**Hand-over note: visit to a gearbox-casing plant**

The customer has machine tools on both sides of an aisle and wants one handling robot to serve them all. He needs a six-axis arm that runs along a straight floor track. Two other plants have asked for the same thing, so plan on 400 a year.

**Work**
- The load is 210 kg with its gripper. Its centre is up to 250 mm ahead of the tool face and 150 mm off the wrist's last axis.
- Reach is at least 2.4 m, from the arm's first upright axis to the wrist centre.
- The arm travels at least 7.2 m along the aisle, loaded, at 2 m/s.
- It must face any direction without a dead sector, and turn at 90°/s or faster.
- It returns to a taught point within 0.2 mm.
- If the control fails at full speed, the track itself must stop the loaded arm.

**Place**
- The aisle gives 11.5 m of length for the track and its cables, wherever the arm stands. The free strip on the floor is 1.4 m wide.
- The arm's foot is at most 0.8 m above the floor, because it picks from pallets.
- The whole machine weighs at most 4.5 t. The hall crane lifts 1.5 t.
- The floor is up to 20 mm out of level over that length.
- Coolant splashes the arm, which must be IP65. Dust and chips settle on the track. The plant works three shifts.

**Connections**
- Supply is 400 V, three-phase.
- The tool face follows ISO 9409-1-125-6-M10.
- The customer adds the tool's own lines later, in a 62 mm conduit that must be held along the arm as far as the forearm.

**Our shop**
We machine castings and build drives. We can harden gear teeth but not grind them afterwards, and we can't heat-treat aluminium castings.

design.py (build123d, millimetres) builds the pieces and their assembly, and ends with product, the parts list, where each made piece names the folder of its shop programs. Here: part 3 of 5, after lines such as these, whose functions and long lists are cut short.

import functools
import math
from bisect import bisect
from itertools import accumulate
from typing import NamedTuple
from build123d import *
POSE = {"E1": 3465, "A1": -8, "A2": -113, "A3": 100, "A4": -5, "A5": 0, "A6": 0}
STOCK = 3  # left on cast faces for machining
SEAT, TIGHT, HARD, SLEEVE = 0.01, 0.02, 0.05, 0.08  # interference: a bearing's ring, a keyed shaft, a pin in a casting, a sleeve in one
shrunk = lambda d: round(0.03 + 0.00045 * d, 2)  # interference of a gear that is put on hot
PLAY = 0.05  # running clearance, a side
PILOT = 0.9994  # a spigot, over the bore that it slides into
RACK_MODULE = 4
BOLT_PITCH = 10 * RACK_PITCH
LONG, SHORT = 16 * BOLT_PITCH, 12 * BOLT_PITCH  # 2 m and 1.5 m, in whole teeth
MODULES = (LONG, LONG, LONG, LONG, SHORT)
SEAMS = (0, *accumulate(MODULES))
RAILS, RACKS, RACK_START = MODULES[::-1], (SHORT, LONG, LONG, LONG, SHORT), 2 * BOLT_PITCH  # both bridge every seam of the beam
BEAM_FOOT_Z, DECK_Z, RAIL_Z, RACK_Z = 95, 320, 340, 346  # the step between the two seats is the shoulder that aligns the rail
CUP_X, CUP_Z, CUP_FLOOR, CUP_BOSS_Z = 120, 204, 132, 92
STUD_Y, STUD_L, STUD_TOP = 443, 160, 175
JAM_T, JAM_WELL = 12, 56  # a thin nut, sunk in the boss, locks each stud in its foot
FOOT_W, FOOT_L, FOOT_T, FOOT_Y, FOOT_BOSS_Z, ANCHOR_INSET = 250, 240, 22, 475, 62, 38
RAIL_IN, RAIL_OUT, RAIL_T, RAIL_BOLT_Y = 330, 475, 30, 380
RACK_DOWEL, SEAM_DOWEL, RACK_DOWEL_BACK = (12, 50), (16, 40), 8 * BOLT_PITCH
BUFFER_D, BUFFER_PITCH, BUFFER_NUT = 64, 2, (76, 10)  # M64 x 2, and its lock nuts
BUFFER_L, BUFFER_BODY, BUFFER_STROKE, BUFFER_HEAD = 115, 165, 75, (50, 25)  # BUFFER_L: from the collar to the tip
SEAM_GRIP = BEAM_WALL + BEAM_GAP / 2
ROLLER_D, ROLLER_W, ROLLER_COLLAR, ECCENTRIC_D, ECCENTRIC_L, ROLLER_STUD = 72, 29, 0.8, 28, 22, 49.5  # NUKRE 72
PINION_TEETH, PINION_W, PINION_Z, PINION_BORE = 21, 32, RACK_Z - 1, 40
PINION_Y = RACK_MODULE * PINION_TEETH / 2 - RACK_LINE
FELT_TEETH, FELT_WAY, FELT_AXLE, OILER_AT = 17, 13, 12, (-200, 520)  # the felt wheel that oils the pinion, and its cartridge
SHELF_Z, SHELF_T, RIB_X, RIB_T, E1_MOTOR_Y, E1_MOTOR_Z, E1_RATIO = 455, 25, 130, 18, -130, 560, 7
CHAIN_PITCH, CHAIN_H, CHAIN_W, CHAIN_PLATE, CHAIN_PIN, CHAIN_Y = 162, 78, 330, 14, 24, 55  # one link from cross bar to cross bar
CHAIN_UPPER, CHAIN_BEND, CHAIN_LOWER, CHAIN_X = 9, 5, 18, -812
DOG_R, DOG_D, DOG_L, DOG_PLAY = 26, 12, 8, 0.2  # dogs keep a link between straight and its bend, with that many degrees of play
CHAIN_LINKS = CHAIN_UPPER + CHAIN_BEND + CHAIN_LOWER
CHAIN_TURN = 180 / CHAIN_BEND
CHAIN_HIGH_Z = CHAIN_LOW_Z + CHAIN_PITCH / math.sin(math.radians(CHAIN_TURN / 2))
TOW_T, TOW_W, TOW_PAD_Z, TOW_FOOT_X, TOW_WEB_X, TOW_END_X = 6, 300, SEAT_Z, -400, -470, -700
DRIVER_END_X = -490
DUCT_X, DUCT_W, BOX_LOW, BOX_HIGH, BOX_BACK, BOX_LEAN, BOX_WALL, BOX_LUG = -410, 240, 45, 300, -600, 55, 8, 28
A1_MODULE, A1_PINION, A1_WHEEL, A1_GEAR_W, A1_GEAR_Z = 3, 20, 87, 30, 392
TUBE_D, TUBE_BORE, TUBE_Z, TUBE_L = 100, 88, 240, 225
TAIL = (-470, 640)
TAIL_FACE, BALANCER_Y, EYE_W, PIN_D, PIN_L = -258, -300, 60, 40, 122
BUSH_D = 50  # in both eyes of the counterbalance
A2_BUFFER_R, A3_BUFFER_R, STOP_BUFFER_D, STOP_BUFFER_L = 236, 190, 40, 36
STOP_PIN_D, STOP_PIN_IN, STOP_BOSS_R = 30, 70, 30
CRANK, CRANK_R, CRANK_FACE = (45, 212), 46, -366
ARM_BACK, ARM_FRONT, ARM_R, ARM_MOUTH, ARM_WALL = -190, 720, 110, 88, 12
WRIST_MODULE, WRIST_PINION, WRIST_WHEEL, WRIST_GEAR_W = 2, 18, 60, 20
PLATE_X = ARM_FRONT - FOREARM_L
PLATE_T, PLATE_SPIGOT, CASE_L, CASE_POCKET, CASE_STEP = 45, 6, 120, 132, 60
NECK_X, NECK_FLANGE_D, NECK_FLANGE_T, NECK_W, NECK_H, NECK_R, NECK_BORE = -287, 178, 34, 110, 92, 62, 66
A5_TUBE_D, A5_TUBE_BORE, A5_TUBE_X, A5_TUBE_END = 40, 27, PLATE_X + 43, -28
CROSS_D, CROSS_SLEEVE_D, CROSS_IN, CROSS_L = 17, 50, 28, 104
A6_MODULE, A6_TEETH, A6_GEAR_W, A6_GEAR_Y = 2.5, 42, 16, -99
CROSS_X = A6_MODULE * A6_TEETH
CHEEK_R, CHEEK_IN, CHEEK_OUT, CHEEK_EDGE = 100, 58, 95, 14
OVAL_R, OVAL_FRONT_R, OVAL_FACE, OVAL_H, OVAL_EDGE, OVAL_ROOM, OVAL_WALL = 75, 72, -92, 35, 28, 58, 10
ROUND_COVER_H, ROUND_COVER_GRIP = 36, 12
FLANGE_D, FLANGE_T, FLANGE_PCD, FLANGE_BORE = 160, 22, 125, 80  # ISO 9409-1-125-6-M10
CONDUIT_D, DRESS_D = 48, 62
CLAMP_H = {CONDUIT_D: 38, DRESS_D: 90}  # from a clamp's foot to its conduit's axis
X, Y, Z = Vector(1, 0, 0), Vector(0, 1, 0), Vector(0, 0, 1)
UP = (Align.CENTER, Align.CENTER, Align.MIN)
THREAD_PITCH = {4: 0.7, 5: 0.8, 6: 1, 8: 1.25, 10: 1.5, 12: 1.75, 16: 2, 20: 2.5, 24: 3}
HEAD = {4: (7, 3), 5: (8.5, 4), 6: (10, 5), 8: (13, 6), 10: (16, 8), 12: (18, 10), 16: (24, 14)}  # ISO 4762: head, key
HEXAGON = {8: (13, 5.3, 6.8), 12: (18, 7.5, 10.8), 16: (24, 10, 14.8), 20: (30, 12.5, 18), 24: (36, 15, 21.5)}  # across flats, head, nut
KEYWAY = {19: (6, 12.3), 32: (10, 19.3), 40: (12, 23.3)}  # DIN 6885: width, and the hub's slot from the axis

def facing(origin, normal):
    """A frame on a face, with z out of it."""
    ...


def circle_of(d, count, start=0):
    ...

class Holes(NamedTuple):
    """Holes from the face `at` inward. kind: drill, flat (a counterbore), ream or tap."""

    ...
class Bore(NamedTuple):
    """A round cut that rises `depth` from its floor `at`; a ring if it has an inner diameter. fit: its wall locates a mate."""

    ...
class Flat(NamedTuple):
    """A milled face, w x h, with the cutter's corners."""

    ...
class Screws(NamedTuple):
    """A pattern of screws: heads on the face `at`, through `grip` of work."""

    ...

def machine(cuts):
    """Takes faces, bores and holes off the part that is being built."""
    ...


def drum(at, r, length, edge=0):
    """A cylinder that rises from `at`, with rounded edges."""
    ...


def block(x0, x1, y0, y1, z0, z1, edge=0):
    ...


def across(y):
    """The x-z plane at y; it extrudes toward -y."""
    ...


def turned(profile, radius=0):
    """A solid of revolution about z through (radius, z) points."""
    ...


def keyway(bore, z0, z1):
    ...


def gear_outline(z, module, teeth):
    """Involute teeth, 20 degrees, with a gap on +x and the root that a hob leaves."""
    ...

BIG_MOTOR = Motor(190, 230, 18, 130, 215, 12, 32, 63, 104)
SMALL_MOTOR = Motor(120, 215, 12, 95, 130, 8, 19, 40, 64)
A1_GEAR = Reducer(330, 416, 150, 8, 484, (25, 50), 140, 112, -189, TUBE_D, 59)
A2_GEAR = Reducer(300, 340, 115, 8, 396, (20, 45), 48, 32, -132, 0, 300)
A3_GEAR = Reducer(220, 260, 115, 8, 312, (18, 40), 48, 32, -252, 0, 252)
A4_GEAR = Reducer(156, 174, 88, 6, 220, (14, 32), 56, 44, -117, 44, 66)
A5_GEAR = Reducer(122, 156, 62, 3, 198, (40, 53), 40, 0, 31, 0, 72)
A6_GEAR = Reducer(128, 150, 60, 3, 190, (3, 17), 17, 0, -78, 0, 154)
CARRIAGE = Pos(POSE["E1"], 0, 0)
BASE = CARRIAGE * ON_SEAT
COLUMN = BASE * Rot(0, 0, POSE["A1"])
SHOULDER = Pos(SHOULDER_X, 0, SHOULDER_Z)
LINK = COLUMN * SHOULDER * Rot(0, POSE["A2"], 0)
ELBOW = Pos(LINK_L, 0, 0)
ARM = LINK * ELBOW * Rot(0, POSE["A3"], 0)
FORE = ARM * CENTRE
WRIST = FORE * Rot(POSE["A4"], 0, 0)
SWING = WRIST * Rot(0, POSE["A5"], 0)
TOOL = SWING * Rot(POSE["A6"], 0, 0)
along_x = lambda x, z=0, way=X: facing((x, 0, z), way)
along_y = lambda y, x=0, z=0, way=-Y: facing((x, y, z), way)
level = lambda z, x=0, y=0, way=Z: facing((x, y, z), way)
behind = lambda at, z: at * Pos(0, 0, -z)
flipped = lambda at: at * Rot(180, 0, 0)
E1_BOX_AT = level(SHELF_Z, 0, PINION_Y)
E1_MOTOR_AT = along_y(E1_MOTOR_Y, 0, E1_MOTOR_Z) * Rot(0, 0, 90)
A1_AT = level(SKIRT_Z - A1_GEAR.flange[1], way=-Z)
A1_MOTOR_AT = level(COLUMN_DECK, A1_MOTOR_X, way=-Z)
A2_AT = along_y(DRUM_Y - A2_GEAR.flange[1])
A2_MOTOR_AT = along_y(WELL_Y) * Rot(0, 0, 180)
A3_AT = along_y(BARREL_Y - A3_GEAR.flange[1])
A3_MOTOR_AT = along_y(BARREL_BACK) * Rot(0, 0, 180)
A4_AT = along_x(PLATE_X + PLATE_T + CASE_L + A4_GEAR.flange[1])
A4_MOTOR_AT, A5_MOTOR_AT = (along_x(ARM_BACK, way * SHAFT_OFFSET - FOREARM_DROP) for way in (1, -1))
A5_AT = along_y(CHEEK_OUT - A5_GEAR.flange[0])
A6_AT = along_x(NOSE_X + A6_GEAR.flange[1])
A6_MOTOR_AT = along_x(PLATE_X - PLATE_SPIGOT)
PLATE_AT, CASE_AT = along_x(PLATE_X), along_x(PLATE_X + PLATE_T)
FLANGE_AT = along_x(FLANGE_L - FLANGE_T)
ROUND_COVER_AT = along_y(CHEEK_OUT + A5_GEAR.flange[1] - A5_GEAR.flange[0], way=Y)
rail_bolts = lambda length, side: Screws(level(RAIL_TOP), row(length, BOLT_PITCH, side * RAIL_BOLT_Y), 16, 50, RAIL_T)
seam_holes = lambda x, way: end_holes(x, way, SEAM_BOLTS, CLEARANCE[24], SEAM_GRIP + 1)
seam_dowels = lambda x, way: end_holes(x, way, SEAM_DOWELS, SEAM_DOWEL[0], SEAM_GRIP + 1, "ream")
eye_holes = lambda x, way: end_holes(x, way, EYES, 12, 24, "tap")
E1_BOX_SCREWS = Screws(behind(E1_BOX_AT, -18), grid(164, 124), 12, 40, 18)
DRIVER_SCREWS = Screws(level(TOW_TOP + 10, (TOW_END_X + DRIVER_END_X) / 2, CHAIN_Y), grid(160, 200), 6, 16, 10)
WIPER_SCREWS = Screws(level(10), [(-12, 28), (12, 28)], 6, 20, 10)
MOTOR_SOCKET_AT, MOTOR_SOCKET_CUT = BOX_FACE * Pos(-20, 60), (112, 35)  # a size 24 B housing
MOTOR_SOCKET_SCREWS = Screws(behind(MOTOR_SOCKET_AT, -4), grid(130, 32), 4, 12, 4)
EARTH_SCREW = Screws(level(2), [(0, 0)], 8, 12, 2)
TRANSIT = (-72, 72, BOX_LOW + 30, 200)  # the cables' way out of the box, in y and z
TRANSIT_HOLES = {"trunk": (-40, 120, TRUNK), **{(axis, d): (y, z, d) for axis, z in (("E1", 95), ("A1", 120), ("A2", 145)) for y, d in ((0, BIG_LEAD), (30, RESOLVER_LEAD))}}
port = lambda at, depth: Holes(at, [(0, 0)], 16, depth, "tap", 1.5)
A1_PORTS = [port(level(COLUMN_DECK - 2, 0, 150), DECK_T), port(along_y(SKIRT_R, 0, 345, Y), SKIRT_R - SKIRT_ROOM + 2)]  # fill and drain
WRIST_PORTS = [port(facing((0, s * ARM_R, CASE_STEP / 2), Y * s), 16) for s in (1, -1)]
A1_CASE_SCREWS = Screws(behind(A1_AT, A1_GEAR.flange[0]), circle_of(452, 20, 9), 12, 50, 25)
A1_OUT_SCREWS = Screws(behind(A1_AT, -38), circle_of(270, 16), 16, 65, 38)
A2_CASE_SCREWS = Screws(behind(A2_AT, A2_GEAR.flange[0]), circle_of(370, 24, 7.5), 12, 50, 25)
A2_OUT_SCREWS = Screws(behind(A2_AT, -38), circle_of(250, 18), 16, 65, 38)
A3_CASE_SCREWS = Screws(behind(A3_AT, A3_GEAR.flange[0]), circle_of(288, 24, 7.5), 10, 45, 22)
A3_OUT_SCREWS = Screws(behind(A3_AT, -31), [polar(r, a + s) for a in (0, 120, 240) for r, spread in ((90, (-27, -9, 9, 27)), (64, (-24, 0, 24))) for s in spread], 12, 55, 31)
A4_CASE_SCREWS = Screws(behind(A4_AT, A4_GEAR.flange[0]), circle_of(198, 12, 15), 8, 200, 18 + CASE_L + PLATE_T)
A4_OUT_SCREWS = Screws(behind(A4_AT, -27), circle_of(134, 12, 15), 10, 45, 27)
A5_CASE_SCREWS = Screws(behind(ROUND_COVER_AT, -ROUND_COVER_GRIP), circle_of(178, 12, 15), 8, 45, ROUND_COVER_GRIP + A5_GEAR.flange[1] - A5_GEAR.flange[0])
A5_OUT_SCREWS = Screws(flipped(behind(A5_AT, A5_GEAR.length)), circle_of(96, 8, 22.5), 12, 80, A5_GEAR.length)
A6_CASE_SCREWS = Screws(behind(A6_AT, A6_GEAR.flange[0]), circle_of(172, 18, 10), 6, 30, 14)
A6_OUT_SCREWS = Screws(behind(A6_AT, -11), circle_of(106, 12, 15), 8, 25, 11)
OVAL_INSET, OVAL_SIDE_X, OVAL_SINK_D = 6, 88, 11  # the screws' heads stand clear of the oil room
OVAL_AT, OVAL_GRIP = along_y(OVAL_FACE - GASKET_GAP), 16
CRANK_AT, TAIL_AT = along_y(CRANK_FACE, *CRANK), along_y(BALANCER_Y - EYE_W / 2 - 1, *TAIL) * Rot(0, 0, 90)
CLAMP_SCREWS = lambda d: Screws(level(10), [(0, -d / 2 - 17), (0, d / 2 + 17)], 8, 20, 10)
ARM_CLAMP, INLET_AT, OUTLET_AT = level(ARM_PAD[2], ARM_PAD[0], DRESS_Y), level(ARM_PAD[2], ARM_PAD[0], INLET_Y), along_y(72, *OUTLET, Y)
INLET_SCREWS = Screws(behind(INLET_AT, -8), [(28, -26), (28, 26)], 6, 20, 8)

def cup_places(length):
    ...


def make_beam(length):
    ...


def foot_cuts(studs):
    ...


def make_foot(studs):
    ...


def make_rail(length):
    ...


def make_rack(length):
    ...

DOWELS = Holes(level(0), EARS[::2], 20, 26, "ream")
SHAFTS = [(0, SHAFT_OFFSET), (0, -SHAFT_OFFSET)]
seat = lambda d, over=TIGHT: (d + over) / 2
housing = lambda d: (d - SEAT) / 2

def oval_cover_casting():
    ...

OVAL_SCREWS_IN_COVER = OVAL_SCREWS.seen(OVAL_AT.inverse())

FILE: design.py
OVAL_CUTS = [Flat(level(0, 48, 0, -Z), 290, 2 * OVAL_R + 10, STOCK + 2), OVAL_SCREWS_IN_COVER.sunk(OVAL_H - OVAL_GRIP, OVAL_SINK_D), OVAL_SCREWS_IN_COVER.clear(0, OVAL_GRIP + 1), port(level(OVAL_H), 13)]


def make_oval_cover():
    with BuildPart() as cover:
        add(oval_cover_casting())
        machine(OVAL_CUTS)
    return cover.part


CORD, CORD_ROOM = 2, (1.6, 2.7)  # the O-ring's step, wide and deep: it squeezes the cord by a fifth
ROUND_COVER_SCREWS = A5_CASE_SCREWS.seen(ROUND_COVER_AT.inverse())
SPIGOT_L = A5_GEAR.length - A5_GEAR.flange[1] + 1
ROUND_COVER_CUTS = [Bore(level(0, way=-Z), 2 * CHEEK_R + 6, STOCK + 2, A5_GEAR.body_d - 20), Bore(level(SPIGOT_L, way=-Z), A5_GEAR.body_d, SPIGOT_L, A5_GEAR.body_d - 30, True),
                    Bore(level(CORD_ROOM[1], way=-Z), A5_GEAR.body_d + 2 * CORD_ROOM[0], CORD_ROOM[1], A5_GEAR.body_d - 30, True),
                    ROUND_COVER_SCREWS.sunk(ROUND_COVER_H - ROUND_COVER_GRIP), ROUND_COVER_SCREWS.clear(), port(level(ROUND_COVER_H), 13)]


@functools.cache
def round_cover_casting():
    room, roof = A5_GEAR.body_d / 2 - STOCK, ROUND_COVER_H - OVAL_WALL
    with BuildPart() as cover:
        add(turned([(room, -STOCK), (CHEEK_R, -STOCK), (CHEEK_R, 14, 14), (CHEEK_R - 24, ROUND_COVER_H, 40), (0, ROUND_COVER_H), (0, roof), (room - 3, roof, 4)]))
    return cover.part


def make_round_cover():
    with BuildPart() as cover:
        add(round_cover_casting())
        machine(ROUND_COVER_CUTS)
    return cover.part


FLANGE_PROFILE = [(A6_GEAR.out_d / 2, 0), (FLANGE_D / 2 - 1, 0), (FLANGE_D / 2, 1), (FLANGE_D / 2, FLANGE_T - 1), (FLANGE_D / 2 - 1, FLANGE_T), (FLANGE_BORE / 2 + 0.5, FLANGE_T),
                  (FLANGE_BORE / 2, FLANGE_T - 0.5), (FLANGE_BORE / 2, FLANGE_T - 8), (15, FLANGE_T - 8), (15, 2), (A6_GEAR.out_d / 2, 2)]
FLANGE_SCREWS = A6_OUT_SCREWS.seen(FLANGE_AT.inverse())
FLANGE_CUTS = [FLANGE_SCREWS.sunk(9), FLANGE_SCREWS.clear(), Holes(level(FLANGE_T), circle_of(FLANGE_PCD, 6, 30), 10, FLANGE_T + 1, "tap"), Holes(level(FLANGE_T), [(FLANGE_PCD / 2, 0)], 10, 12, "ream")]


def make_tool_flange():
    with BuildPart() as flange:
        add(turned(FLANGE_PROFILE))
        machine(FLANGE_CUTS)
    return flange.part


# ================================================================ gears, shafts and sleeves
# The teeth of gears and racks are cut before hardening, and not ground after it
class Gear(NamedTuple):
    module: float
    teeth: int
    width: float
    shaft: float
    over: float  # its shaft, over the nominal size
    keyed: bool = False

    @property
    def bore(self):
        return round(self.shaft + self.over - shrunk(self.shaft), 2)

    @property
    def profile(self):
        tip, r = self.module * (self.teeth + 2) / 2, self.bore / 2
        return [(r + 1, 0), (tip, 0), (tip, self.width), (r + 1, self.width), (r, self.width - 1), (r, 1)]


GEARS = {
    "E1 pinion": Gear(RACK_MODULE, PINION_TEETH, PINION_W, PINION_BORE, TIGHT, True),
    "A1 pinion": Gear(A1_MODULE, A1_PINION, A1_GEAR_W, BIG_MOTOR.shaft, 0, True),
    "A1 centre gear": Gear(A1_MODULE, A1_WHEEL, A1_GEAR_W, A1_GEAR.in_d, TIGHT),
    "A4 gear": Gear(WRIST_MODULE, WRIST_WHEEL, WRIST_GEAR_W, A4_GEAR.in_d, TIGHT),
    "A5 gear": Gear(WRIST_MODULE, WRIST_WHEEL, WRIST_GEAR_W, A5_TUBE_D, SEAT),
    "A6 gear": Gear(A6_MODULE, A6_TEETH, A6_GEAR_W, CROSS_D, SEAT),
}


def make_gear(name):
    gear = GEARS[name]
    with BuildPart() as wheel:
        extrude(gear_outline(0, gear.module, gear.teeth), gear.width, dir=Z)
        r = gear.bore / 2
        add(turned([(0, 0), (r + 1, 0), (r, 1), (r, gear.width - 1), (r + 1, gear.width), (0, gear.width)]), mode=Mode.SUBTRACT)
        if gear.keyed:
            add(keyway(gear.shaft, 0, gear.width), mode=Mode.SUBTRACT)
    return wheel.part


SPLINE_L, KEY_L, KEY_Z = 30, 20, -21


def pinion_shaft_profile(gear_x):
    """From the rear face of the wrist plate: keyed end, bearing seats, shoulder, pinion."""
    end, z, tip = -PLATE_SPIGOT - SPLINE_L, gear_x - PLATE_X, WRIST_MODULE * (WRIST_PINION + 2) / 2
    a, b = seat(SMALL_MOTOR.shaft), seat(20, SEAT)
    return [(0, end), (a - 0.8, end), (a, end + 0.8), (a, -PLATE_SPIGOT), (b, 0.5 - PLATE_SPIGOT), (b, PLATE_T), (12.5, PLATE_T), (12.5, z), (tip, z), (tip, z + WRIST_GEAR_W), (0, z + WRIST_GEAR_W)]


def make_pinion_shaft(gear_x):
    z = gear_x - PLATE_X
    with BuildPart() as shaft:
        add(turned([*pinion_shaft_profile(gear_x)[:8], (0, z)]))
        extrude(gear_outline(z, WRIST_MODULE, WRIST_PINION), WRIST_GEAR_W, dir=Z)
        with BuildSketch(Plane.YZ.offset(6)):
            with Locations((0, KEY_Z)):
                SlotOverall(KEY_L, 6, rotation=90)
        extrude(amount=6, mode=Mode.SUBTRACT)
    return shaft.part


DRIVE_SHAFT_X, DRIVE_SHAFT_D, DRIVE_SHAFT_BORE = ARM_BACK + SMALL_MOTOR.shaft_l - SPLINE_L, 30, 18
DRIVE_SHAFT_L = ARM_FRONT - PLATE_SPIGOT - DRIVE_SHAFT_X
DRIVE_SHAFT_CUTS = [Holes(at, [(0, 0)], SMALL_MOTOR.shaft, SPLINE_L + 2, "ream") for at in (level(0, way=-Z), level(DRIVE_SHAFT_L))]


def make_drive_shaft():
    with BuildPart() as shaft:
        Cylinder(DRIVE_SHAFT_D / 2, DRIVE_SHAFT_L, align=UP)
        Cylinder(DRIVE_SHAFT_BORE / 2, DRIVE_SHAFT_L, align=UP, mode=Mode.SUBTRACT)
        machine(DRIVE_SHAFT_CUTS)
        add([keyway(SMALL_MOTOR.shaft, z, z + SPLINE_L - 2) for z in (0, DRIVE_SHAFT_L - SPLINE_L + 2)], mode=Mode.SUBTRACT)
    return shaft.part


A5_TUBE_L = A5_TUBE_END - A5_TUBE_X
A6_SHAFT_X, A6_SHAFT_L = PLATE_X + 36, -12 - PLATE_X - 36
SLEEVE_X = A4_AT.position.X
A5_HUB_END = 60  # of the long mitre gear, from the wrist centre
SLEEVE_L = -A5_HUB_END - SLEEVE_X
SMALL_BORE = GEARS["A6 gear"].bore
PROFILES = {
    "A1 cable tube": [(TUBE_BORE / 2 + 2, 0), (TUBE_D / 2 - 1, 0), (seat(TUBE_D, SLEEVE), 2), (seat(TUBE_D, SLEEVE), TUBE_L - 3), (TUBE_D / 2 - 1, TUBE_L), (TUBE_BORE / 2 + 2, TUBE_L), (TUBE_BORE / 2, TUBE_L - 2), (TUBE_BORE / 2, 2)],
    "A5 tube": [(A5_TUBE_BORE / 2, 0), (seat(A5_TUBE_D, SEAT), 0), (seat(A5_TUBE_D, SEAT), A5_TUBE_L), (housing(30), A5_TUBE_L), (housing(30), A5_TUBE_L - 7), (A5_TUBE_BORE / 2, A5_TUBE_L - 7)],
    "A6 shaft": [(0, 0), (seat(CROSS_D, SEAT), 0), (seat(CROSS_D, SEAT), A6_SHAFT_L), (0, A6_SHAFT_L)],
    "Cross shaft": [(0, 0), (CROSS_D / 2 - 0.6, 0), (seat(CROSS_D, SEAT), 0.6), (seat(CROSS_D, SEAT), CROSS_L - 0.6), (CROSS_D / 2 - 0.6, CROSS_L), (0, CROSS_L)],
    "A6 coupling": [(10, 0), (16.5, 0), (17, 0.5), (17, 36), (13, 40), (13, 61.5), (12.5, 62), (9, 62), (SMALL_BORE / 2, 61.5), (SMALL_BORE / 2, 34), (9.5, 34), (9.5, 0.5)],
    "Neck sleeve": [(23, 0), (37.5, 0), (37.5, 5), (seat(NECK_BORE, SLEEVE), 5), (seat(NECK_BORE, SLEEVE), 40), (31, 44), (31, SLEEVE_L - 1), (30, SLEEVE_L), (26.5, SLEEVE_L), (housing(52), SLEEVE_L - 0.5), (housing(52), SLEEVE_L - 7), (23, SLEEVE_L - 7)],
    "Cross sleeve": [(15.5, 0), (24, 0), (seat(CROSS_SLEEVE_D, SEAT), 1), (seat(CROSS_SLEEVE_D, SEAT), 28), (seat(CROSS_SLEEVE_D, SLEEVE), 30), (seat(CROSS_SLEEVE_D, SLEEVE), 64), (29, 64), (29, 68), (15.5, 68),
                     (housing(30), 67.5), (housing(30), 61), (13, 61), (13, 7), (housing(30), 7), (housing(30), 0.5)],
}


def make_turned(name):
    with BuildPart() as part:
        add(turned(PROFILES[name]))
        if name == "A6 coupling":
            add(keyway(SMALL_MOTOR.shaft, 0, 32), mode=Mode.SUBTRACT)
    return part.part


# ================================================================ bought units
def hexagon(z, flats, height):
    with BuildPart() as head:
        with BuildSketch(Plane.XY.offset(z)):
            RegularPolygon(flats / 2, 6, major_radius=False)
        extrude(amount=height)
    return head.part


def shank(d, length):
    return [(0, -length), (d / 2 - 0.6, -length), (d / 2, 0.6 - length), (d / 2, 0)]


@functools.cache
def make_cap_screw(d, length):
    head, key = HEAD[d]
    with BuildPart() as screw:
        add(turned([*shank(d, length), (head / 2, 0), (head / 2, 0.9 * d), (head / 2 - 0.1 * d, d), (0, d)]))
        add(hexagon(0.45 * d, key, d), mode=Mode.SUBTRACT)
    return screw.part


def make_hexagon_bolt(d, length):
    with BuildPart() as bolt:
        add(turned([*shank(d, length), (0, 0)]))
        add(hexagon(0, *HEXAGON[d][:2]))
    return bolt.part


def make_flange_bolt():
    with BuildPart() as bolt:
        add(turned([*shank(16, 50), (17.5, 0), (17.5, 2.4), (10.5, 5.5), (0, 5.5)]))
        add(hexagon(2, 21, 12.4))
    return bolt.part


def make_nut(d, height=None):
    with BuildPart() as nut:
        add(hexagon(0, HEXAGON[d][0], height or HEXAGON[d][2]))
        Cylinder(d / 2, 3 * d, mode=Mode.SUBTRACT)
    return nut.part


def make_ring(bore, d, width):
    return turned([(bore / 2, 0), (d / 2, 0), (d / 2, width), (bore / 2, width)])


def make_dowel(d, length):
    return turned([(0, 0), (0.4 * d, 0), (d / 2, 0.1 * d), (d / 2, length - 0.1 * d), (0.4 * d, length), (0, length)])


def make_eye_bolt():
    """DIN 580, M12."""
    with BuildPart() as bolt:
        add(turned([*shank(12, 20.5), (15, 0), (15, 4.5), (3.4, 10), (0, 10)]))
        with Locations(along_y(0, 0, 26)):
            Torus(21, 6)
    return bolt.part


def make_felt_wheel():
    with BuildPart() as wheel:
        extrude(gear_outline(0, RACK_MODULE, FELT_TEETH), RAIL_T, dir=Z)
        Cylinder(FELT_AXLE / 2 + 2 * PLAY, RAIL_T, align=UP, mode=Mode.SUBTRACT)
    return wheel.part


FELT_SEAT, FELT_NIPPLE = SHELF_Z - SHELF_T - RACK_Z, (24, 0, 55)


def make_felt_axle():
    r, over = FELT_AXLE / 2, RAIL_T + 0.2
    with BuildPart() as axle:
        add(turned([(0, -4), (12, -4), (12, -0.2), (r, -0.2), (r, over), (12, over), (12, FELT_SEAT), (5, FELT_SEAT), (5, FELT_SEAT + 14), (0, FELT_SEAT + 14)]))
        add(drum(along_x(0, FELT_NIPPLE[2]), 5, FELT_NIPPLE[0]))
    return axle.part


OILER_NIPPLE = (0, -26, 14)


def make_oiler():
    with BuildPart() as oiler:
        add(turned([*shank(12, 16), (14, 0), (14, 28), (35, 48, 8), (35, 135, 5), (0, 135)]))
        add(drum(along_y(0, 0, OILER_NIPPLE[2]), 5, -OILER_NIPPLE[1]))
    return oiler.part


def make_base_pin(diamond):
    """Pressed in the carriage, a sliding fit in the base. The diamond pin bears on two lands, across the line to its fellow."""
    r, half, land = DOWELS.d / 2, 25, 3
    with BuildPart() as pin:
        add(turned([(0, -half), (r - 2, -half), (r + TIGHT, 2 - half), (r + TIGHT, 0), (r - TIGHT, 0), (r - TIGHT, half - 4), (r - 3, half), (0, half)]))
        if diamond:
            with BuildSketch():
                Circle(r + 1)
                Polygon((0.7 * r, 0), (land / 2, r), (-land / 2, r), (-0.7 * r, 0), (-land / 2, -r), (land / 2, -r), mode=Mode.SUBTRACT)
            extrude(amount=half, mode=Mode.SUBTRACT)
    return pin.part


def make_floor_anchor():
    """Stud, washer and nut. Resin bonds it in the floor and fills its hole in the foot."""
    with BuildPart() as anchor:
        add(turned([(0, -FOOT_T), (10, -FOOT_T), (10, 0), (18.5, 0), (18.5, 3), (10, 3), (10, 29), (9, 30), (0, 30)]))
        add(hexagon(3, HEXAGON[20][0], HEXAGON[20][2]))
    return anchor.part


def make_bearing_ring(bore, d, width, outer):
    r, ball = bore / 2 + 0.16 * (d - bore) + PLAY * outer, 0.12 * (d - bore)
    far = d / 2 if outer else bore / 2
    return turned([(far, 0), (r, 0), (r, width / 2 - ball), (r + ball * outer + 0.01, width / 2), (r, width / 2 + ball), (r, width), (far, width)] if outer else
                  [(far, 0), (r, 0), (r, width), (far, width)])


def make_key():
    with BuildPart() as key:
        with BuildSketch():
            SlotOverall(KEY_L, 6)
        extrude(amount=6)
    return key.part


def make_plug():
    """DIN 908, with its sealing ring."""
    with BuildPart() as plug:
        add(turned([*shank(16, 10.5), (10, 0), (10, 1.5), (10.5, 1.5), (10.5, 4.5), (0, 4.5)]))
        add(hexagon(-3, 8, 10), mode=Mode.SUBTRACT)
    return plug.part


def make_taper_plug():
    with BuildPart() as plug:
        add(turned([*shank(16, 10), (0, 0)]))
        add(hexagon(-5, 8, 10), mode=Mode.SUBTRACT)
    return plug.part


def make_shaft_seal(d, od, w):
    """DIN 3760 A: the air side on z = 0, the lip and its garter spring toward the oil."""
    r, h = d / 2, (od - d) / 2
    ring = [(0.93, 0), (1, 0.1), (1, 0.9), (0.93, 1), (0.76, 1), (0.72, 0.95), (0.72, 0.28)]
    lip = [(0.3, 0.28), (0.25, 0.42), (0.3, 0.56), (0.3, 0.76), (0.36, 0.8), (0.36, 0.88), (0.3, 0.95), (0.23, 0.95), (0, 0.72), (0.205, 0.28), (0.22, 0)]
    with BuildPart() as seal:
        with BuildSketch(Plane.XZ):
            with BuildLine():
                Polyline(*[(r + a * h, b * w) for a, b in ring], *[(r + a * w, b * w) for a, b in lip], close=True)
            make_face()
            with Locations((r + 0.34 * w, 0.66 * w)):
                Circle(0.07 * w)
        revolve(axis=Axis.Z)
    return seal.part


def make_o_ring(bore, cord):
    with BuildPart() as ring:
        Torus((bore + cord) / 2, cord / 2)
    return ring.part


BUFFER_NOSE = BUFFER_L - BUFFER_HEAD[1] - BUFFER_STROKE
BUFFER_NUT_THREAD = Holes(level(BUFFER_NUT[1]), [(0, 0)], BUFFER_D, BUFFER_NUT[1], "tap", BUFFER_PITCH)


def make_rail_buffer():
    """A hydraulic shock absorber at rest."""
    head, neck, rod = BUFFER_HEAD[0] / 2, BUFFER_NOSE + BUFFER_STROKE, 10
    case = [(r, z + BUFFER_NOSE) for r, z in shank(BUFFER_D, BUFFER_BODY)]
    return turned([*case, (rod, BUFFER_NOSE), (rod, neck), (head, neck), (head, BUFFER_L - 3), (head - 3, BUFFER_L), (0, BUFFER_L)])


def make_stop_buffer():
    r, bore, top = STOP_BUFFER_D / 2, STOP_PIN_D / 2 - 0.2, STOP_BUFFER_L
    return turned([(bore, 0), (r, 0), (r, top - 2), (r - 2, top), (0, top), (0, top - 3), (bore, top - 3)])


def make_cam_roller():
    r, back, collar = ROLLER_D / 2, -ROLLER_COLLAR - ROLLER_W, ECCENTRIC_D / 2 - TIGHT
    return turned([(0, back), (r - 1, back), (r, back + 1), (r, -ROLLER_COLLAR - 1), (r - 1, -ROLLER_COLLAR), (22, -ROLLER_COLLAR), (22, 0), (collar, 0), (collar, ECCENTRIC_L),
                   (12, ECCENTRIC_L), (12, ROLLER_STUD - 1), (11, ROLLER_STUD), (0, ROLLER_STUD)])


def make_wiper():
    with BuildPart() as wiper:
        add([block(-22, 22, 8, 40, 0, 10), block(-22, 22, 0, 8, 0, 7)])
        machine([WIPER_SCREWS.clear()])
    return wiper.part


def make_socket():
    with BuildPart() as socket:
        add(turned([(0, -12), (16, -12), (16, 0), (20, 0), (20, 36), (17, 36), (17, 14), (0, 14)]))
        add(hexagon(0, 44, 7))
    return socket.part


HOOD = (120, 43, 103)  # with the housing under it


def make_motor_socket():
    """Bulkhead housing with its insert."""
    (w, h), (length, width, height) = MOTOR_SOCKET_CUT, HOOD
    with BuildPart() as socket:
        add([block(-70, 70, -22, 22, 0, MOTOR_SOCKET_SCREWS.grip), block(3 - w / 2, w / 2 - 3, 2 - h / 2, h / 2 - 2, -14, 1), drum(along_x(-length / 2 - 25, height - 36, X), 20, 30, 2)])
        with BuildSketch():
            RectangleRounded(length, width, 5)
        extrude(amount=height)
        machine([MOTOR_SOCKET_SCREWS.seen(MOTOR_SOCKET_AT.inverse()).clear()])
    return socket.part


def make_earth_lug():
    with BuildPart() as lug:
        add([drum(level(0), 6.5, EARTH_SCREW.grip), block(0, 14, -3.5, 3.5, 0, EARTH_SCREW.grip), drum(along_x(12.5, 3.8), 3.75, 11)])
        Cylinder(4.2, 9, mode=Mode.SUBTRACT)
    return lug.part


def make_cable_transit():
    """A split rubber insert, drawn free: the box squeezes it on the cables."""
    y0, y1, z0, z1 = TRANSIT
    with BuildPart() as transit:
        with BuildSketch(Plane.YZ.offset(DUCT_X - 14)):
            with Locations(((y0 + y1) / 2, (z0 + z1) / 2)):
                RectangleRounded(y1 - y0 + 2, z1 - z0 + 2, 9)
            for y, z, d in TRANSIT_HOLES.values():
                with Locations((y, z)):
                    Circle(d / 2 + 0.3, mode=Mode.SUBTRACT)
        extrude(amount=14)
    return transit.part


def make_conduit_clamp(d):
    with BuildPart() as clamp:
        add([block(-20, 20, -d / 2 - 27, d / 2 + 27, 0, 10), block(-20, 20, -d / 2, d / 2, 0, CLAMP_H[d]), drum(along_x(-20, CLAMP_H[d]), d / 2 + 8, 40)])
        add(drum(along_x(-21, CLAMP_H[d]), d / 2 + 0.3, 42), mode=Mode.SUBTRACT)
        machine([CLAMP_SCREWS(d).clear()])
    return clamp.part


def make_conduit_elbow():
    with BuildPart() as elbow:
        add([block(-35, 35, -35, 35, 0, 8), block(-21, 21, -32, 32, -20, 74, 12) & block(-35, 35, -35, 35, 2, 80), drum(along_x(-52, 42), 29, 50, 3)])
        add([drum(level(-1), 18, 64), drum(along_x(-53, 42), CONDUIT_D / 2 + 0.3, 32), drum(along_x(-53, 42), 16, 53)], mode=Mode.SUBTRACT)
        machine([INLET_SCREWS.seen(INLET_AT.inverse()).clear()])
    return elbow.part


CHAIN_IN = CHAIN_W / 2 - CHAIN_PLATE - 0.3  # the outer face of an inner plate

def chain_pins(x, pin_l=0):
    """The pins and stop dogs on the inner plates."""
    return [drum(along_y(way * CHAIN_IN, x + off, 0, Y * way), d / 2, length) for way in (1, -1) for off, d, length in ((0, CHAIN_PIN, CHAIN_PLATE + pin_l), (-DOG_R, DOG_D, DOG_L), (DOG_R, DOG_D, DOG_L))]


def chain_bars():
    """Two cross bars with the dividers between them."""
    r = CHAIN_H / 2
    return [block(-18, 18, -CHAIN_IN, CHAIN_IN, s * (r - 1), s * (r - 9)) for s in (-1, 1)] + [block(-14, 14, y - 2, y + 2, 2 - r, r - 2) for y in (-45, 45)]


def make_chain_link(pin_l=0):
    r, out, mid, horn = CHAIN_H / 2, CHAIN_W / 2, CHAIN_PITCH / 2, 18
    with BuildSketch() as side:
        SlotCenterPoint((mid, 0), (CHAIN_PITCH, 0), CHAIN_H)
    with BuildPart() as link:
        for way in (1, -1):
            extrude(across(way * out) * side.sketch, 2 * CHAIN_PLATE + 0.3, dir=-Y * way)
            for x, y, back in ((0, CHAIN_IN + 0.3 - 20, -1), (CHAIN_PITCH, CHAIN_IN, 1)):  # each end keeps half the thickness, and laps over its neighbour
                add([drum(along_y(way * y, x, 0, Y * way), r + 1, 20), block(x - back * horn, x + back * r, way * y, way * (y + 20), -2 * r, 2 * r)], mode=Mode.SUBTRACT)
        add(drum(along_y(out + 1), CHAIN_PIN / 2 + 0.15, CHAIN_W + 2), mode=Mode.SUBTRACT)
        with BuildSketch(Plane.XZ):  # the slots in which the last link's dogs run
            for start in (0, 180):
                SlotArc(Edge.make_circle(DOG_R, start_angle=start - CHAIN_TURN, end_angle=start), DOG_D + 0.2)
        extrude(amount=CHAIN_IN + DOG_L + 0.8, both=True, mode=Mode.SUBTRACT)
        add(chain_pins(CHAIN_PITCH, pin_l))
        with Locations((mid, 0, 0)):
            add(chain_bars())
    return link.part


CHAIN_START = Pos(CHAIN_X, CHAIN_Y, CHAIN_HIGH_Z) * Rot(0, -180, 0)
DRIVER_HOLES = DRIVER_SCREWS.seen(CHAIN_START.inverse())


def make_chain_driver():
    back, inner = CHAIN_X - DRIVER_END_X, CHAIN_W / 2 - CHAIN_PLATE - 1
    with BuildPart() as driver:
        for way in (1, -1):
            with BuildSketch(across(way * CHAIN_IN)):
                Rectangle(-back, CHAIN_H, align=(Align.MAX, Align.CENTER))
                Circle(CHAIN_H / 2)
            extrude(amount=way * CHAIN_PLATE)
        add(chain_pins(0))
        with Locations((-CHAIN_PITCH / 2, 0, 0)):
            add(chain_bars())
        add(block(back, CHAIN_X - TOW_END_X, -inner, inner, CHAIN_H / 2 - DRIVER_SCREWS.grip, CHAIN_H / 2))
        machine([DRIVER_HOLES.clear()])
    return driver.part


def motor_zones(m):
    """Along the motor: the magnets, the brake and the resolver."""
    return [(-a * m.length, -b * m.length) for a, b in ((0.56, 0.14), (0.76, 0.62), (0.93, 0.84))]


def make_motor_case(m):
    corner = m.pcd / 2 / math.sqrt(2) - HEAD[m.screw][0] / 2 - 3
    with BuildPart() as case:
        with BuildSketch():
            RectangleRounded(m.side, m.side, 8)
        extrude(amount=-m.flange)
        Cylinder(m.pilot / 2 - TIGHT, 3.5, align=UP)
        for length, side in ((0.8 * m.length, 0.9 * m.side), (m.length, 0.75 * m.side)):
            with BuildSketch():
                RectangleRounded(side, 2 * corner, 4)
                RectangleRounded(2 * corner, side, 4)
            extrude(amount=-length)
        add([block(0, m.side / 2 + 18, y - 14, y + 14, -0.78 * m.length, 45 - 0.78 * m.length, 6) for y in (-20, 20)])  # power and resolver plugs
        add(drum(level(12 - m.length), m.shaft / 2 + PLAY, m.length), mode=Mode.SUBTRACT)
        add([drum(level(a - PLAY), m.rotor_d / 2 + 0.8, b - a + 2 * PLAY) for a, b in motor_zones(m)], mode=Mode.SUBTRACT)
        machine([m.screws(Location(), 0).clear()])
    return case.part


def make_motor_rotor(m):
    (a, b), (w, to) = motor_zones(m)[0], KEYWAY[m.shaft]
    with BuildPart() as rotor:
        add([drum(level(14 - m.length), m.shaft / 2, m.length - 14 + m.shaft_l), drum(level(a), m.rotor_d / 2, b - a)])
        add(block(0, to - 0.3, -w / 2, w / 2, m.shaft_l - 2 - 0.65 * m.shaft_l, m.shaft_l - 5))
    return rotor.part


def make_motor_insert(m, zone):
    a, b = motor_zones(m)[zone]
    return turned([(m.shaft / 2 + 0.4, a), (m.rotor_d / 2 + 0.8, a), (m.rotor_d / 2 + 0.8, b), (m.shaft / 2 + 0.4, b)])


REDUCERS = {  # the unit, where it sits, the screws through its case and into its output
    "A1": (A1_GEAR, A1_AT, A1_CASE_SCREWS, A1_OUT_SCREWS), "A2": (A2_GEAR, A2_AT, A2_CASE_SCREWS, A2_OUT_SCREWS), "A3": (A3_GEAR, A3_AT, A3_CASE_SCREWS, A3_OUT_SCREWS),
    "A4": (A4_GEAR, A4_AT, A4_CASE_SCREWS, A4_OUT_SCREWS), "A5": (A5_GEAR, A5_AT, A5_CASE_SCREWS, A5_OUT_SCREWS), "A6": (A6_GEAR, A6_AT, A6_CASE_SCREWS, A6_OUT_SCREWS),
}
REAR_WALL, END_PLATE = 12, 15


def carrier_skin(g, play):
    """The output carrier, waisted between its two main bearings. The A5 carrier runs right through."""
    r, end = g.out_d / 2 + play, g.length - (REAR_WALL + 1 - play) * (g.in_end < 0)
    a, b = -0.55 * g.length - play, -0.7 * g.length + play
    return [(0, play), (r, play), (r, a), (r - 5, a), (r - 5, b), (r, b), (r, -end), (0, -end)]


def input_skin(g, play):
    r, start = g.in_d / 2 + play, (-0.3 * g.length if g.in_end < 0 else -g.length - END_PLATE)
    way = math.copysign(1, g.in_end)
    collar = -g.length + REAR_WALL / 2 if way < 0 else -g.length / 2
    return [(0, start - way * play), (r, start - way * play), (r, collar - way * (2 + play)), (r + 4, collar - way * (2 + play)), (r + 4, collar + way * (2 + play)), (r, collar + way * (2 + play)), (r, g.in_end), (0, g.in_end)]


def make_reducer_case(axis):
    g, at, screws, inner = REDUCERS[axis]
    with BuildPart() as case:
        add([drum(level(-g.length), PILOT * g.body_d / 2, g.length - g.gap), drum(level(-g.flange[1]), g.flange_d / 2, g.flange[1] - g.flange[0], 0.8)])
        if g.in_end > 0:  # an end plate bears the input shaft; the output screws go in through it
            add(drum(level(-g.length - END_PLATE), g.out_d / 2 + 8, END_PLATE) - drum(level(2.5 - g.length - END_PLATE), g.out_d / 2 + 1, END_PLATE))
            machine([inner.seen(at.inverse()).sunk(END_PLATE + 1)])
        add([turned(carrier_skin(g, PLAY)), turned(input_skin(g, PLAY))], mode=Mode.SUBTRACT)
        machine([screws.seen(at.inverse()).clear(0, 60)])
    return case.part


def carrier_holes(axis):
    g, at, _, screws = REDUCERS[axis]
    own = screws.seen(at.inverse())
    return own.tapped() if g.in_end < 0 else own.clear()


def make_reducer_carrier(axis):
    g = REDUCERS[axis][0]
    with BuildPart() as carrier:
        add(turned([(r and r - TIGHT, z) for r, z in carrier_skin(g, 0)]))
        add(make_ring(PILOT * g.out_d, g.out_d, -g.gap), mode=Mode.SUBTRACT)
        if g.in_end > 0:
            Cylinder(32 - TIGHT, 5, align=UP)
        add(turned(input_skin(g, PLAY)), mode=Mode.SUBTRACT)
        if g.bore:
            Cylinder(g.bore / 2, 3 * g.length, mode=Mode.SUBTRACT)
        machine([carrier_holes(axis)])
    return carrier.part


def make_reducer_input(axis):
    g = REDUCERS[axis][0]
    with BuildPart() as shaft:
        add(turned([(r and r + TIGHT / 2, z) for r, z in input_skin(g, 0)]))
        if g.in_bore:
            add(drum(level(g.in_end), g.in_bore / 2, 300 if g.bore else 58), mode=Mode.SUBTRACT)
        if axis == "A3":  # waisted where the A4 drive shaft crosses it
            add(turned([(g.in_d, -g.length - 4), (g.in_d / 2 - 6, -g.length - 16, 6), (g.in_d / 2 - 6, g.in_end + 68, 6), (g.in_d, g.in_end + 56)]), mode=Mode.SUBTRACT)
        if g.in_bore in KEYWAY:
            add(keyway(g.in_bore, g.in_end, g.in_end + 56), mode=Mode.SUBTRACT)
    return shaft.part


E1_INPUT_AT = E1_BOX_AT.inverse() * E1_MOTOR_AT
E1_MOTOR_SCREWS = BIG_MOTOR.screws(E1_MOTOR_AT, 35)
E1_REACH = E1_MOTOR_Y - PINION_Y


def e1_output_skin(play):
    r = PINION_BORE / 2 + play
    end, shoulder = PINION_Z - SHELF_Z + 1, PINION_Z - SHELF_Z + PINION_W
    return [(0, end), (r, end), (r, shoulder), (r + 6, shoulder), (r + 6, -40 - play), (r + 14, -40 - play), (r + 14, 50 + play), (r, 50 + play), (r, 130 + play), (0, 130 + play)]


def e1_input_skin(play):
    r, end = 24 + play, E1_REACH - PINION_BORE / 2 - 0.5
    return [(0, 6 - play * 200), (r, 6 - play * 200), (r, 66 - play), (r + 6, 66 - play), (r + 6, 76 + play), (r, 76 + play), (r, end + play), (0, end + play)]


def make_e1_gearbox_case():
    with BuildPart() as case:
        add([block(-100, 100, -85, 85, 0, E1_BOX_SCREWS.grip), block(-65, 65, -65, 65, 10, 180, 8), drum(level(-SHELF_T), 55 - TIGHT, SHELF_T), drum(level(-72), 38, 50)])
        with Locations(E1_INPUT_AT):
            add([block(-95, 95, -95, 95, 0, 26), drum(level(20), 62, 40)])
            add([drum(level(0), BIG_MOTOR.pilot / 2, 4), turned(e1_input_skin(PLAY))], mode=Mode.SUBTRACT)
        add(turned(e1_output_skin(PLAY)), mode=Mode.SUBTRACT)
        machine([E1_BOX_SCREWS.seen(E1_BOX_AT.inverse()).clear(), E1_MOTOR_SCREWS.seen(E1_BOX_AT.inverse()).tapped()])
    return case.part


PINION_SCREW = Screws(level(-5, way=-Z), [(0, 0)], 16, 30, 6)  # from the pinion's lower face, through its end washer
PINION_TAP = PINION_SCREW.seen(Pos(0, 0, PINION_Z - SHELF_Z)).tapped()


def make_e1_gearbox_output():
    (w, to), z = KEYWAY[PINION_BORE], PINION_Z - SHELF_Z
    with BuildPart() as shaft:
        add(turned([(r and r + TIGHT / 2, z) for r, z in e1_output_skin(0)]))
        add(block(0, to - 0.3, -w / 2, w / 2, z + 2, z + PINION_W))
        machine([PINION_TAP])
    return shaft.part


def make_e1_gearbox_input():
    with BuildPart() as hub:
        add(turned(e1_input_skin(0)))
        add([drum(level(0), BIG_MOTOR.shaft / 2, BIG_MOTOR.shaft_l + 1), keyway(BIG_MOTOR.shaft, 0, BIG_MOTOR.shaft_l)], mode=Mode.SUBTRACT)
    return hub.part


def make_mitre_gear(bore, r, hub_d, end, nose_d, free=0):
    """A spiral mitre gear with its apex on the origin. Its nose bears on a bearing's inner ring; up to `free` its bore is relieved."""
    toe = max(bore / 2 + 1, 0.6 * r)
    mouth = [(bore / 2, free + 1), (bore / 2 + 0.2, free), (bore / 2 + 0.2, toe + 0.2)] if free else [(bore / 2, toe + 0.2)]
    return turned([*mouth, (toe, toe + 0.2), (r - 0.2, r), (r - 0.2, r + 3), (hub_d / 2, r + 5), (hub_d / 2, end - 1), (nose_d / 2, end - 1), (nose_d / 2, end), (bore / 2, end)])


BARREL_END, ROD_L = 425, 540
CRANK_POINT = (COLUMN.inverse() * LINK * Pos(CRANK[0], 0, CRANK[1])).position
BALANCER_L = math.dist(TAIL, (CRANK_POINT.X, CRANK_POINT.Z))
BALANCER = COLUMN * Pos(TAIL[0], BALANCER_Y, TAIL[1]) * Rot(0, -math.degrees(math.atan2(CRANK_POINT.Z - TAIL[1], CRANK_POINT.X - TAIL[0])), 0)
BOTTLES = [facing((BARREL_END - 40, 0, 58 * s), Vector(-0.83, 0, 0.56 * s)) for s in (1, -1)]
GAUGE_AT = along_y(-52, BARREL_END - 31, 44)
BALANCER_PORTS = [*(Holes(behind(at, -34), [(0, 0)], 32, 34, "tap", 1.5) for at in BOTTLES), Holes(GAUGE_AT, [(0, 0)], 12, 14, "tap")]


def make_balancer_cylinder():
    with BuildPart() as cylinder:
        add([drum(along_y(EYE_W / 2), 54, EYE_W, 4), drum(along_y(TAIL_FACE - BALANCER_Y - 1), 30, 20), drum(along_x(48), 39, BARREL_END - 50),
             block(BARREL_END - 62, BARREL_END, -52, 52, -66, 66, 10), drum(along_x(BARREL_END), 28, 10), *(drum(at, 23, 34) for at in BOTTLES)])
        add([drum(along_y(60), BUSH_D / 2, 120), drum(along_x(58), 20 + PLAY, BARREL_END)], mode=Mode.SUBTRACT)
        machine(BALANCER_PORTS)
    return cylinder.part


def make_balancer_rod():
    with BuildPart() as rod:
        add([drum(along_y(EYE_W / 2), 38, EYE_W, 3), drum(along_x(-25, 0, -X), 20, ROD_L - 25)])
        add(drum(along_y(60), BUSH_D / 2, 120), mode=Mode.SUBTRACT)
    return rod.part


def make_accumulator():
    with BuildPart() as bottle:
        add([drum(level(4), 16, 56), drum(level(150), 15, 26, 3)])
        with Locations((0, 0, 102)):
            Sphere(58)
    return bottle.part


def make_gauge():
    return turned([*shank(12, 10), (12, 0), (12, 4), (32, 4), (32, 26), (29, 26), (29, 24), (0, 24)])


def make_bellows():
    folds = [(r, 3 + 7 * k) for k, r in enumerate([36, 48] * 7 + [36])]
    return turned([(28, 0), (36, 0), *folds, (26, 106), (21, 106), (21, 12), (28, 12)])


# ================================================================ assembly
PIECES, PLACES, BODIES = {}, {}, {"track": []}
ORANGE, GREY, BLACK = "#f2660f paint", "#4b4c49 paint", "#1c1d1f paint"


def fit(name, shape, bodies, places, **entry):
    """Enters a piece and its copies, on one body or each on its own."""
    places = places if isinstance(places, list) else [places]
    known = PLACES.setdefault(name, [])
    PIECES.setdefault(name, entry)
    for k, place in enumerate(places):
        known.append(place)
        BODIES.setdefault(bodies if isinstance(bodies, str) else bodies[k], []).append(f"{name}-{len(known)}")
    return [place * shape for place in places]


def made(name, shape, bodies, places, material, finish, **more):
    return fit(name, shape, bodies, places, folder=name.lower().replace(" ", "_"), material=material, finish=finish, **more)


def bought(name, shape, bodies, places, label, finish="bright steel", material="steel", **more):
    return fit(name, shape, bodies, places, bought=label, finish=finish, material=material, **more)


def spread(pattern, *frames):
    return [frame * p for frame in frames for p in pattern.places()]


def screws(name, pattern, bodies, *frames, finish="blackened steel"):
    return fit(name, make_cap_screw(pattern.d, pattern.length), bodies, spread(pattern, *frames), bought=f"ISO4762 M{pattern.d}x{pattern.length}", finish=finish)


def thread(d, z0, z1, pitch=None):
    return [{"male": True, "d": d, "pitch": pitch or THREAD_PITCH[d], "from": [0, 0, z0], "to": [0, 0, z1]}]


def tapped(holes):
    return [{"male": False, "d": holes.d, "pitch": holes.pitch, "from": point(p), "to": point(behind(p, holes.depth))} for p in holes.places()] if holes.kind == "tap" else []


def point(at):
    return [round(v, 4) for v in at.position]


def way(at, axis=Z):
    return [round(v, 6) for v in (at * Pos(axis)).position - at.position]


def copies(*names):
    return [f"{name}-{k + 1}" for name in names for k in range(len(PLACES[name]))]


def place(copy):
    name, _, k = copy.rpartition("-")
    return PLACES[name][int(k) - 1]


def chain_turns(travel=0):
    """How far each joint of the chain is bent when the carriage has moved by travel."""
    start = CHAIN_UPPER + travel / (2 * CHAIN_PITCH)
    eased = lambda v: float(v > 0) if abs(v) >= 1 else 0.5 + v - v * abs(v) / 2
    return [CHAIN_TURN * (eased(k - start) - eased(k - start - CHAIN_BEND)) for k in range(CHAIN_LINKS)]


CHAIN = list(accumulate((Pos(CHAIN_PITCH * (k > 0), 0, 0) * Rot(0, -turn, 0) for k, turn in enumerate(chain_turns())), lambda a, b: a * b, initial=CARRIAGE * CHAIN_START))[1:]
CHAIN_BODIES = [f"chain link {k + 1}" for k in range(CHAIN_LINKS)]
SIDES = (Location(), Rot(0, 0, 180))
laid = lambda lengths, start=0: {length: [Pos(x + m / 2, 0) for x, m in zip(accumulate(lengths, initial=start), lengths) if m == length] for length in (LONG, SHORT)}
MIDDLES, RACK_MIDDLES = laid(MODULES), laid(RACKS, RACK_START)
BOTH = {length: [m * side for m in middles for side in SIDES] for length, middles in laid(RAILS).items()}
FEET = {studs: [Pos(x, 0) * side * Pos(0, -FOOT_Y) for x in xs for side in SIDES] for studs, xs in ((1, (CUP_X, SEAMS[-1] - CUP_X)), (2, SEAMS[1:-1]))}
STUDS = [m * Pos(*p) for length in MIDDLES for m in MIDDLES[length] for p in cup_places(length)]
SEAM_PLACES = [p for x in SEAMS[1:-1] for p in seam_holes(x - SEAM_GRIP, -1).places()]
SEAM_PINS = [p for x in SEAMS[1:-1] for p in seam_dowels(x + SEAM_DOWEL[1] / 2, -1).places()]
END_STOPS = [Pos(x, 0) for x in (BOLT_PITCH, SEAMS[-1] - BOLT_PITCH)]

PINION_TURN = 180 / PINION_TEETH - 90 - math.degrees(POSE["E1"] / (RACK_MODULE * PINION_TEETH / 2))
PINION_AT = CARRIAGE * level(PINION_Z, 0, PINION_Y) * Rot(0, 0, PINION_TURN)
FELT_TURN = FELT_WAY + 180 + (FELT_WAY - PINION_TURN) * PINION_TEETH / FELT_TEETH
spur_turn = lambda way, teeth: Rot(0, 0, way + 180 / teeth)  # a tooth toward the mate, which shows it a gap
A1_SPIN, A4_SPIN, A5_SPIN = spur_turn(0, A1_PINION), spur_turn(-90, WRIST_PINION), spur_turn(90, WRIST_PINION)
PINION_SHAFTS = [FORE * PLATE_AT * Pos(*p) * spin for p, spin in zip(SHAFTS, (A4_SPIN, A5_SPIN))]
CROSS = [SWING * along_y(0, x) for x in (0, CROSS_X)]
CROSS_BODIES = ["A6 rear cross shaft", "A6 front cross shaft"]
PINS = [COLUMN * TAIL_AT, LINK * CRANK_AT]
PORTS = [frame * hole.at for frame, holes in ((COLUMN, A1_PORTS), (FORE * CASE_AT, WRIST_PORTS)) for hole in holes]
MOTORS = {  # the motor, its link, where it sits, how its rotor is turned
    "E1": (BIG_MOTOR, "carriage", CARRIAGE * E1_MOTOR_AT, Location()), "A1": (BIG_MOTOR, "column", COLUMN * A1_MOTOR_AT, A1_SPIN),
    "A2": (BIG_MOTOR, "column", COLUMN * SHOULDER * A2_MOTOR_AT, Rot(0, 0, 180)), "A3": (BIG_MOTOR, "arm", ARM * A3_MOTOR_AT, Rot(0, 0, 180)),
    "A4": (SMALL_MOTOR, "arm", ARM * A4_MOTOR_AT, A4_SPIN), "A5": (SMALL_MOTOR, "arm", ARM * A5_MOTOR_AT, A5_SPIN), "A6": (SMALL_MOTOR, "arm", FORE * A6_MOTOR_AT, Location()),
}
MOTOR_DATA = {  # name, label, grams of case, rotor, brake and resolver
    BIG_MOTOR: ("Main motor", "AC servo motor 190, 400 V 6 kW, 32 N m rated, 80 N m peak, up to 4800 rpm, with brake 50 N m and resolver", (17500, 6000, 2200, 300)),
    SMALL_MOTOR: ("Wrist motor", "AC servo motor 120, 400 V 2.5 kW, 8 N m rated, 24 N m peak, up to 5400 rpm, with brake 12 N m and resolver", (7000, 1800, 700, 200)),
}
GEAR_DATA = {  # bodies of case, carrier and input; frames of case and carrier; grams; colour of case and carrier
    "A1": (("column", "carriage", "A1 input"), (COLUMN, BASE), (68000, 56000, 5000), ORANGE), "A2": (("column", "link arm", "A2 rotor"), (COLUMN * SHOULDER, LINK), (34000, 46000, 1400), "#7a3510 paint"),
    "A3": (("arm", "link arm", "A3 rotor"), (ARM, LINK * ELBOW), (20000, 22000, 2400), ORANGE), "A4": (("arm", "wrist", "A4 input"), (FORE, WRIST), (8500, 8000, 700), BLACK),
    "A5": (("swing", "wrist", "A5 input"), (SWING, WRIST), (6000, 4500, 900), ORANGE), "A6": (("swing", "flange", "A6 input"), (SWING, TOOL), (4000, 3800, 120), BLACK),
}
BEARINGS = {"6004": (20, 42, 12), "6903": (17, 30, 7), "61808": (40, 52, 7), "61910": (50, 72, 12)}
BEARING_SEATS = {  # place, the piece and body in the bore, the piece and body round it
    "6004": [(at * Pos(0, 0, z), f"{axis} pinion shaft-1", f"{axis} rotor", "Wrist plate-1", "arm") for axis, at in zip(("A4", "A5"), PINION_SHAFTS) for z in (0, PLATE_T - 12)],
    "6903": [*((at * Pos(0, 0, z), f"Cross shaft-{k + 1}", CROSS_BODIES[k], f"Cross sleeve-{k + 1}", "swing") for k, at in enumerate(CROSS) for z in (CROSS_IN, CROSS_IN + 61)),
             (FORE * along_x(A5_TUBE_END - 7), "A6 shaft-1", "A6 rotor", "A5 tube-1", "A5 tube")],
    "61808": [(FORE * along_x(A5_TUBE_X), "A5 tube-1", "A5 tube", "Wrist plate-1", "arm"), (WRIST * along_x(SLEEVE_X + SLEEVE_L - 7), "A5 tube-1", "A5 tube", "Neck sleeve-1", "wrist")],
    "61910": [(WRIST * along_y(12 - NECK_W / 2), "Cross sleeve-1", "swing", "Wrist neck-1", "wrist")],
}


def motors(m, part):
    name, label, grams = MOTOR_DATA[m]
    k = ("case", "rotor", "brake", "resolver").index(part)
    shape = (make_motor_case, make_motor_rotor)[k](m) if k < 2 else make_motor_insert(m, k - 1)
    rows = [(f"{axis} rotor", at * spin) if k == 1 else (link, at) for axis, (size, link, at, spin) in MOTORS.items() if size == m]
    return bought(f"{name} {part}", shape, [r[0] for r in rows], [r[1] for r in rows], label, (BLACK, "bright steel", "blackened steel", "copper")[k], grams=grams[k])


def reducer(axis, part):
    (g, at, _, _), (bodies, frames, grams, colour) = REDUCERS[axis], GEAR_DATA[axis]
    k = ("case", "carrier", "input").index(part)
    shape = (make_reducer_case, make_reducer_carrier, make_reducer_input)[k](axis)
    more = {"threads": tapped(carrier_holes(axis))} if k == 1 else {}
    label = f"cycloidal reducer {g.flange_d}, ratio {g.ratio}, closed and oil-filled, with angular contact main bearings and oil seals"
    return bought(f"{axis} reducer {part}", shape, bodies[k], frames[k == 1] * at, label, colour if k < 2 else "bright steel", grams=grams[k], **more)


def bearings(size, ring):
    outer, seats = ring == "outer", BEARING_SEATS[size]
    label = f"BEARING {size}" if len(size) == 4 else "ball bearing {} {} x {} x {}".format(size + "-2RS" * (size == "61910"), *BEARINGS[size])
    return bought(f"Bearing {size} {ring} ring", make_bearing_ring(*BEARINGS[size], outer), [s[4 if outer else 2] for s in seats], [s[0] for s in seats], label)


if __name__ == "__main__":
    IRON, ALLOY, GEAR_STEEL, SHAFT_STEEL, PLATE = "ductile iron", "aluminium A356", "case-hardening steel 16MnCr5", "alloy steel 42CrMo4", "mild steel S235"
    E1_BOX = "angle gearbox, planetary and bevel, ratio 7, 600 N m, low backlash"
    BALANCER_UNIT = "hydropneumatic counterbalance cylinder, 280 stroke, 130 bar, with two accumulators, gauge, bellows and graphite-plugged bronze bushes"
    ABSORBER = "hydraulic safety shock absorber M64 x 2, 75 stroke, 9 kJ, for 1900 kg at 2.35 m/s"
    CHAIN_UNIT = dict(label="energy chain link, 162 pitch, 330 x 78, R 260", finish="#161616 plastic", material="PA6-GF30")
    MOTOR_SOCKET = "keyed heavy-duty connector, size 24 B, IP65, with side-entry hood: 12 x 40 A and 9 x 16 A at 690 V, 14 x 10 A, and earth"
    A5_MITRE, A6_MITRE = "lapped spiral mitre pair for a right-angle gearbox, module 2.5, 24 teeth", "lapped spiral mitre pair for a right-angle gearbox, module 1.5, 24 teeth"
    FELT_UNIT, DOWEL = "felt lubricating pinion, module 4, 17 teeth, on its drilled axle M10", "hardened dowel pin {} m6 x {}, steel, ISO 8734"
    dowel = lambda d, length: make_dowel(d + TIGHT, length)
    each = lambda pattern, frames: [p for length in frames for p in spread(pattern(length), *frames[length])]
    assembly = Compound(children=[
        *made("Long beam", make_beam(LONG), "track", MIDDLES[LONG], IRON, GREY),  # Long beam
        *made("Short beam", make_beam(SHORT), "track", MIDDLES[SHORT], IRON, GREY),  # Short beam
        *made("End foot", make_foot(1), "track", FEET[1], IRON, GREY, threads=tapped(foot_cuts(1)[-2])),  # End foot
        *made("Joint foot", make_foot(2), "track", FEET[2], IRON, GREY, threads=tapped(foot_cuts(2)[-2])),  # Joint foot
        *bought("Floor anchor", make_floor_anchor(), "track", each(lambda n: foot_cuts(n)[-1], FEET), "bonded anchor M20 with nut and washer", "zinc steel"),  # Floor anchor
        *fit("Levelling stud", turned([*shank(24, STUD_L), (0, 0)]), "track", [p * Pos(0, 0, STUD_TOP) for p in STUDS], bought=f"ROD M24x{STUD_L}", finish="zinc steel"),  # Levelling stud
        *fit("Jam nut", make_nut(24, JAM_T), "track", [p * level(FOOT_BOSS_Z - JAM_T) for p in STUDS], bought="ISO4035 M24", finish="zinc steel"),  # Jam nut
        *fit("Levelling nut", make_nut(24), "track", [p * level(CUP_BOSS_Z, way=-Z) for p in STUDS], bought="ISO4032 M24", finish="zinc steel"),  # Levelling nut
        *fit("Lock nut", make_nut(24), "track", [p * level(CUP_FLOOR) for p in STUDS], bought="ISO4032 M24", finish="zinc steel"),  # Lock nut
        *bought("Seam dowel", dowel(*SEAM_DOWEL), "track", SEAM_PINS, DOWEL.format(*SEAM_DOWEL)),  # Seam dowel
        *fit("Seam bolt", make_hexagon_bolt(24, 50), "track", SEAM_PLACES, bought="ISO4017 M24x50", finish="zinc steel"),  # Seam bolt
        *fit("Seam nut", make_nut(24), "track", [flipped(behind(p, 2 * SEAM_GRIP)) for p in SEAM_PLACES], bought="ISO4032 M24", finish="zinc steel"),  # Seam nut
        *bought("Eye bolt", make_eye_bolt(), "track", [p for end in ((0, -1), (SEAMS[-1], 1)) for p in eye_holes(*end).places()], "eye bolt DIN580 M12, 340 kg, steel C15E", "blackened steel", grams=160, threads=thread(12, 0, -20.5)),  # Eye bolt
        *made("Long rail", make_rail(LONG), "track", BOTH[LONG], "steel C45", "steel"),  # Long rail
        *made("Short rail", make_rail(SHORT), "track", BOTH[SHORT], "steel C45", "steel"),  # Short rail
        *bought("Rail bolt", make_flange_bolt(), "track", each(lambda n: rail_bolts(n, -1), BOTH), "hex flange bolt M16 x 50, class 8.8, zinc plated, DIN 6921", "zinc steel", grams=127, threads=thread(16, -4, -50)),  # Rail bolt
        *made("Long rack", make_rack(LONG), "track", RACK_MIDDLES[LONG], "steel C45", "steel"),  # Long rack
        *made("Short rack", make_rack(SHORT), "track", RACK_MIDDLES[SHORT], "steel C45", "steel"),  # Short rack
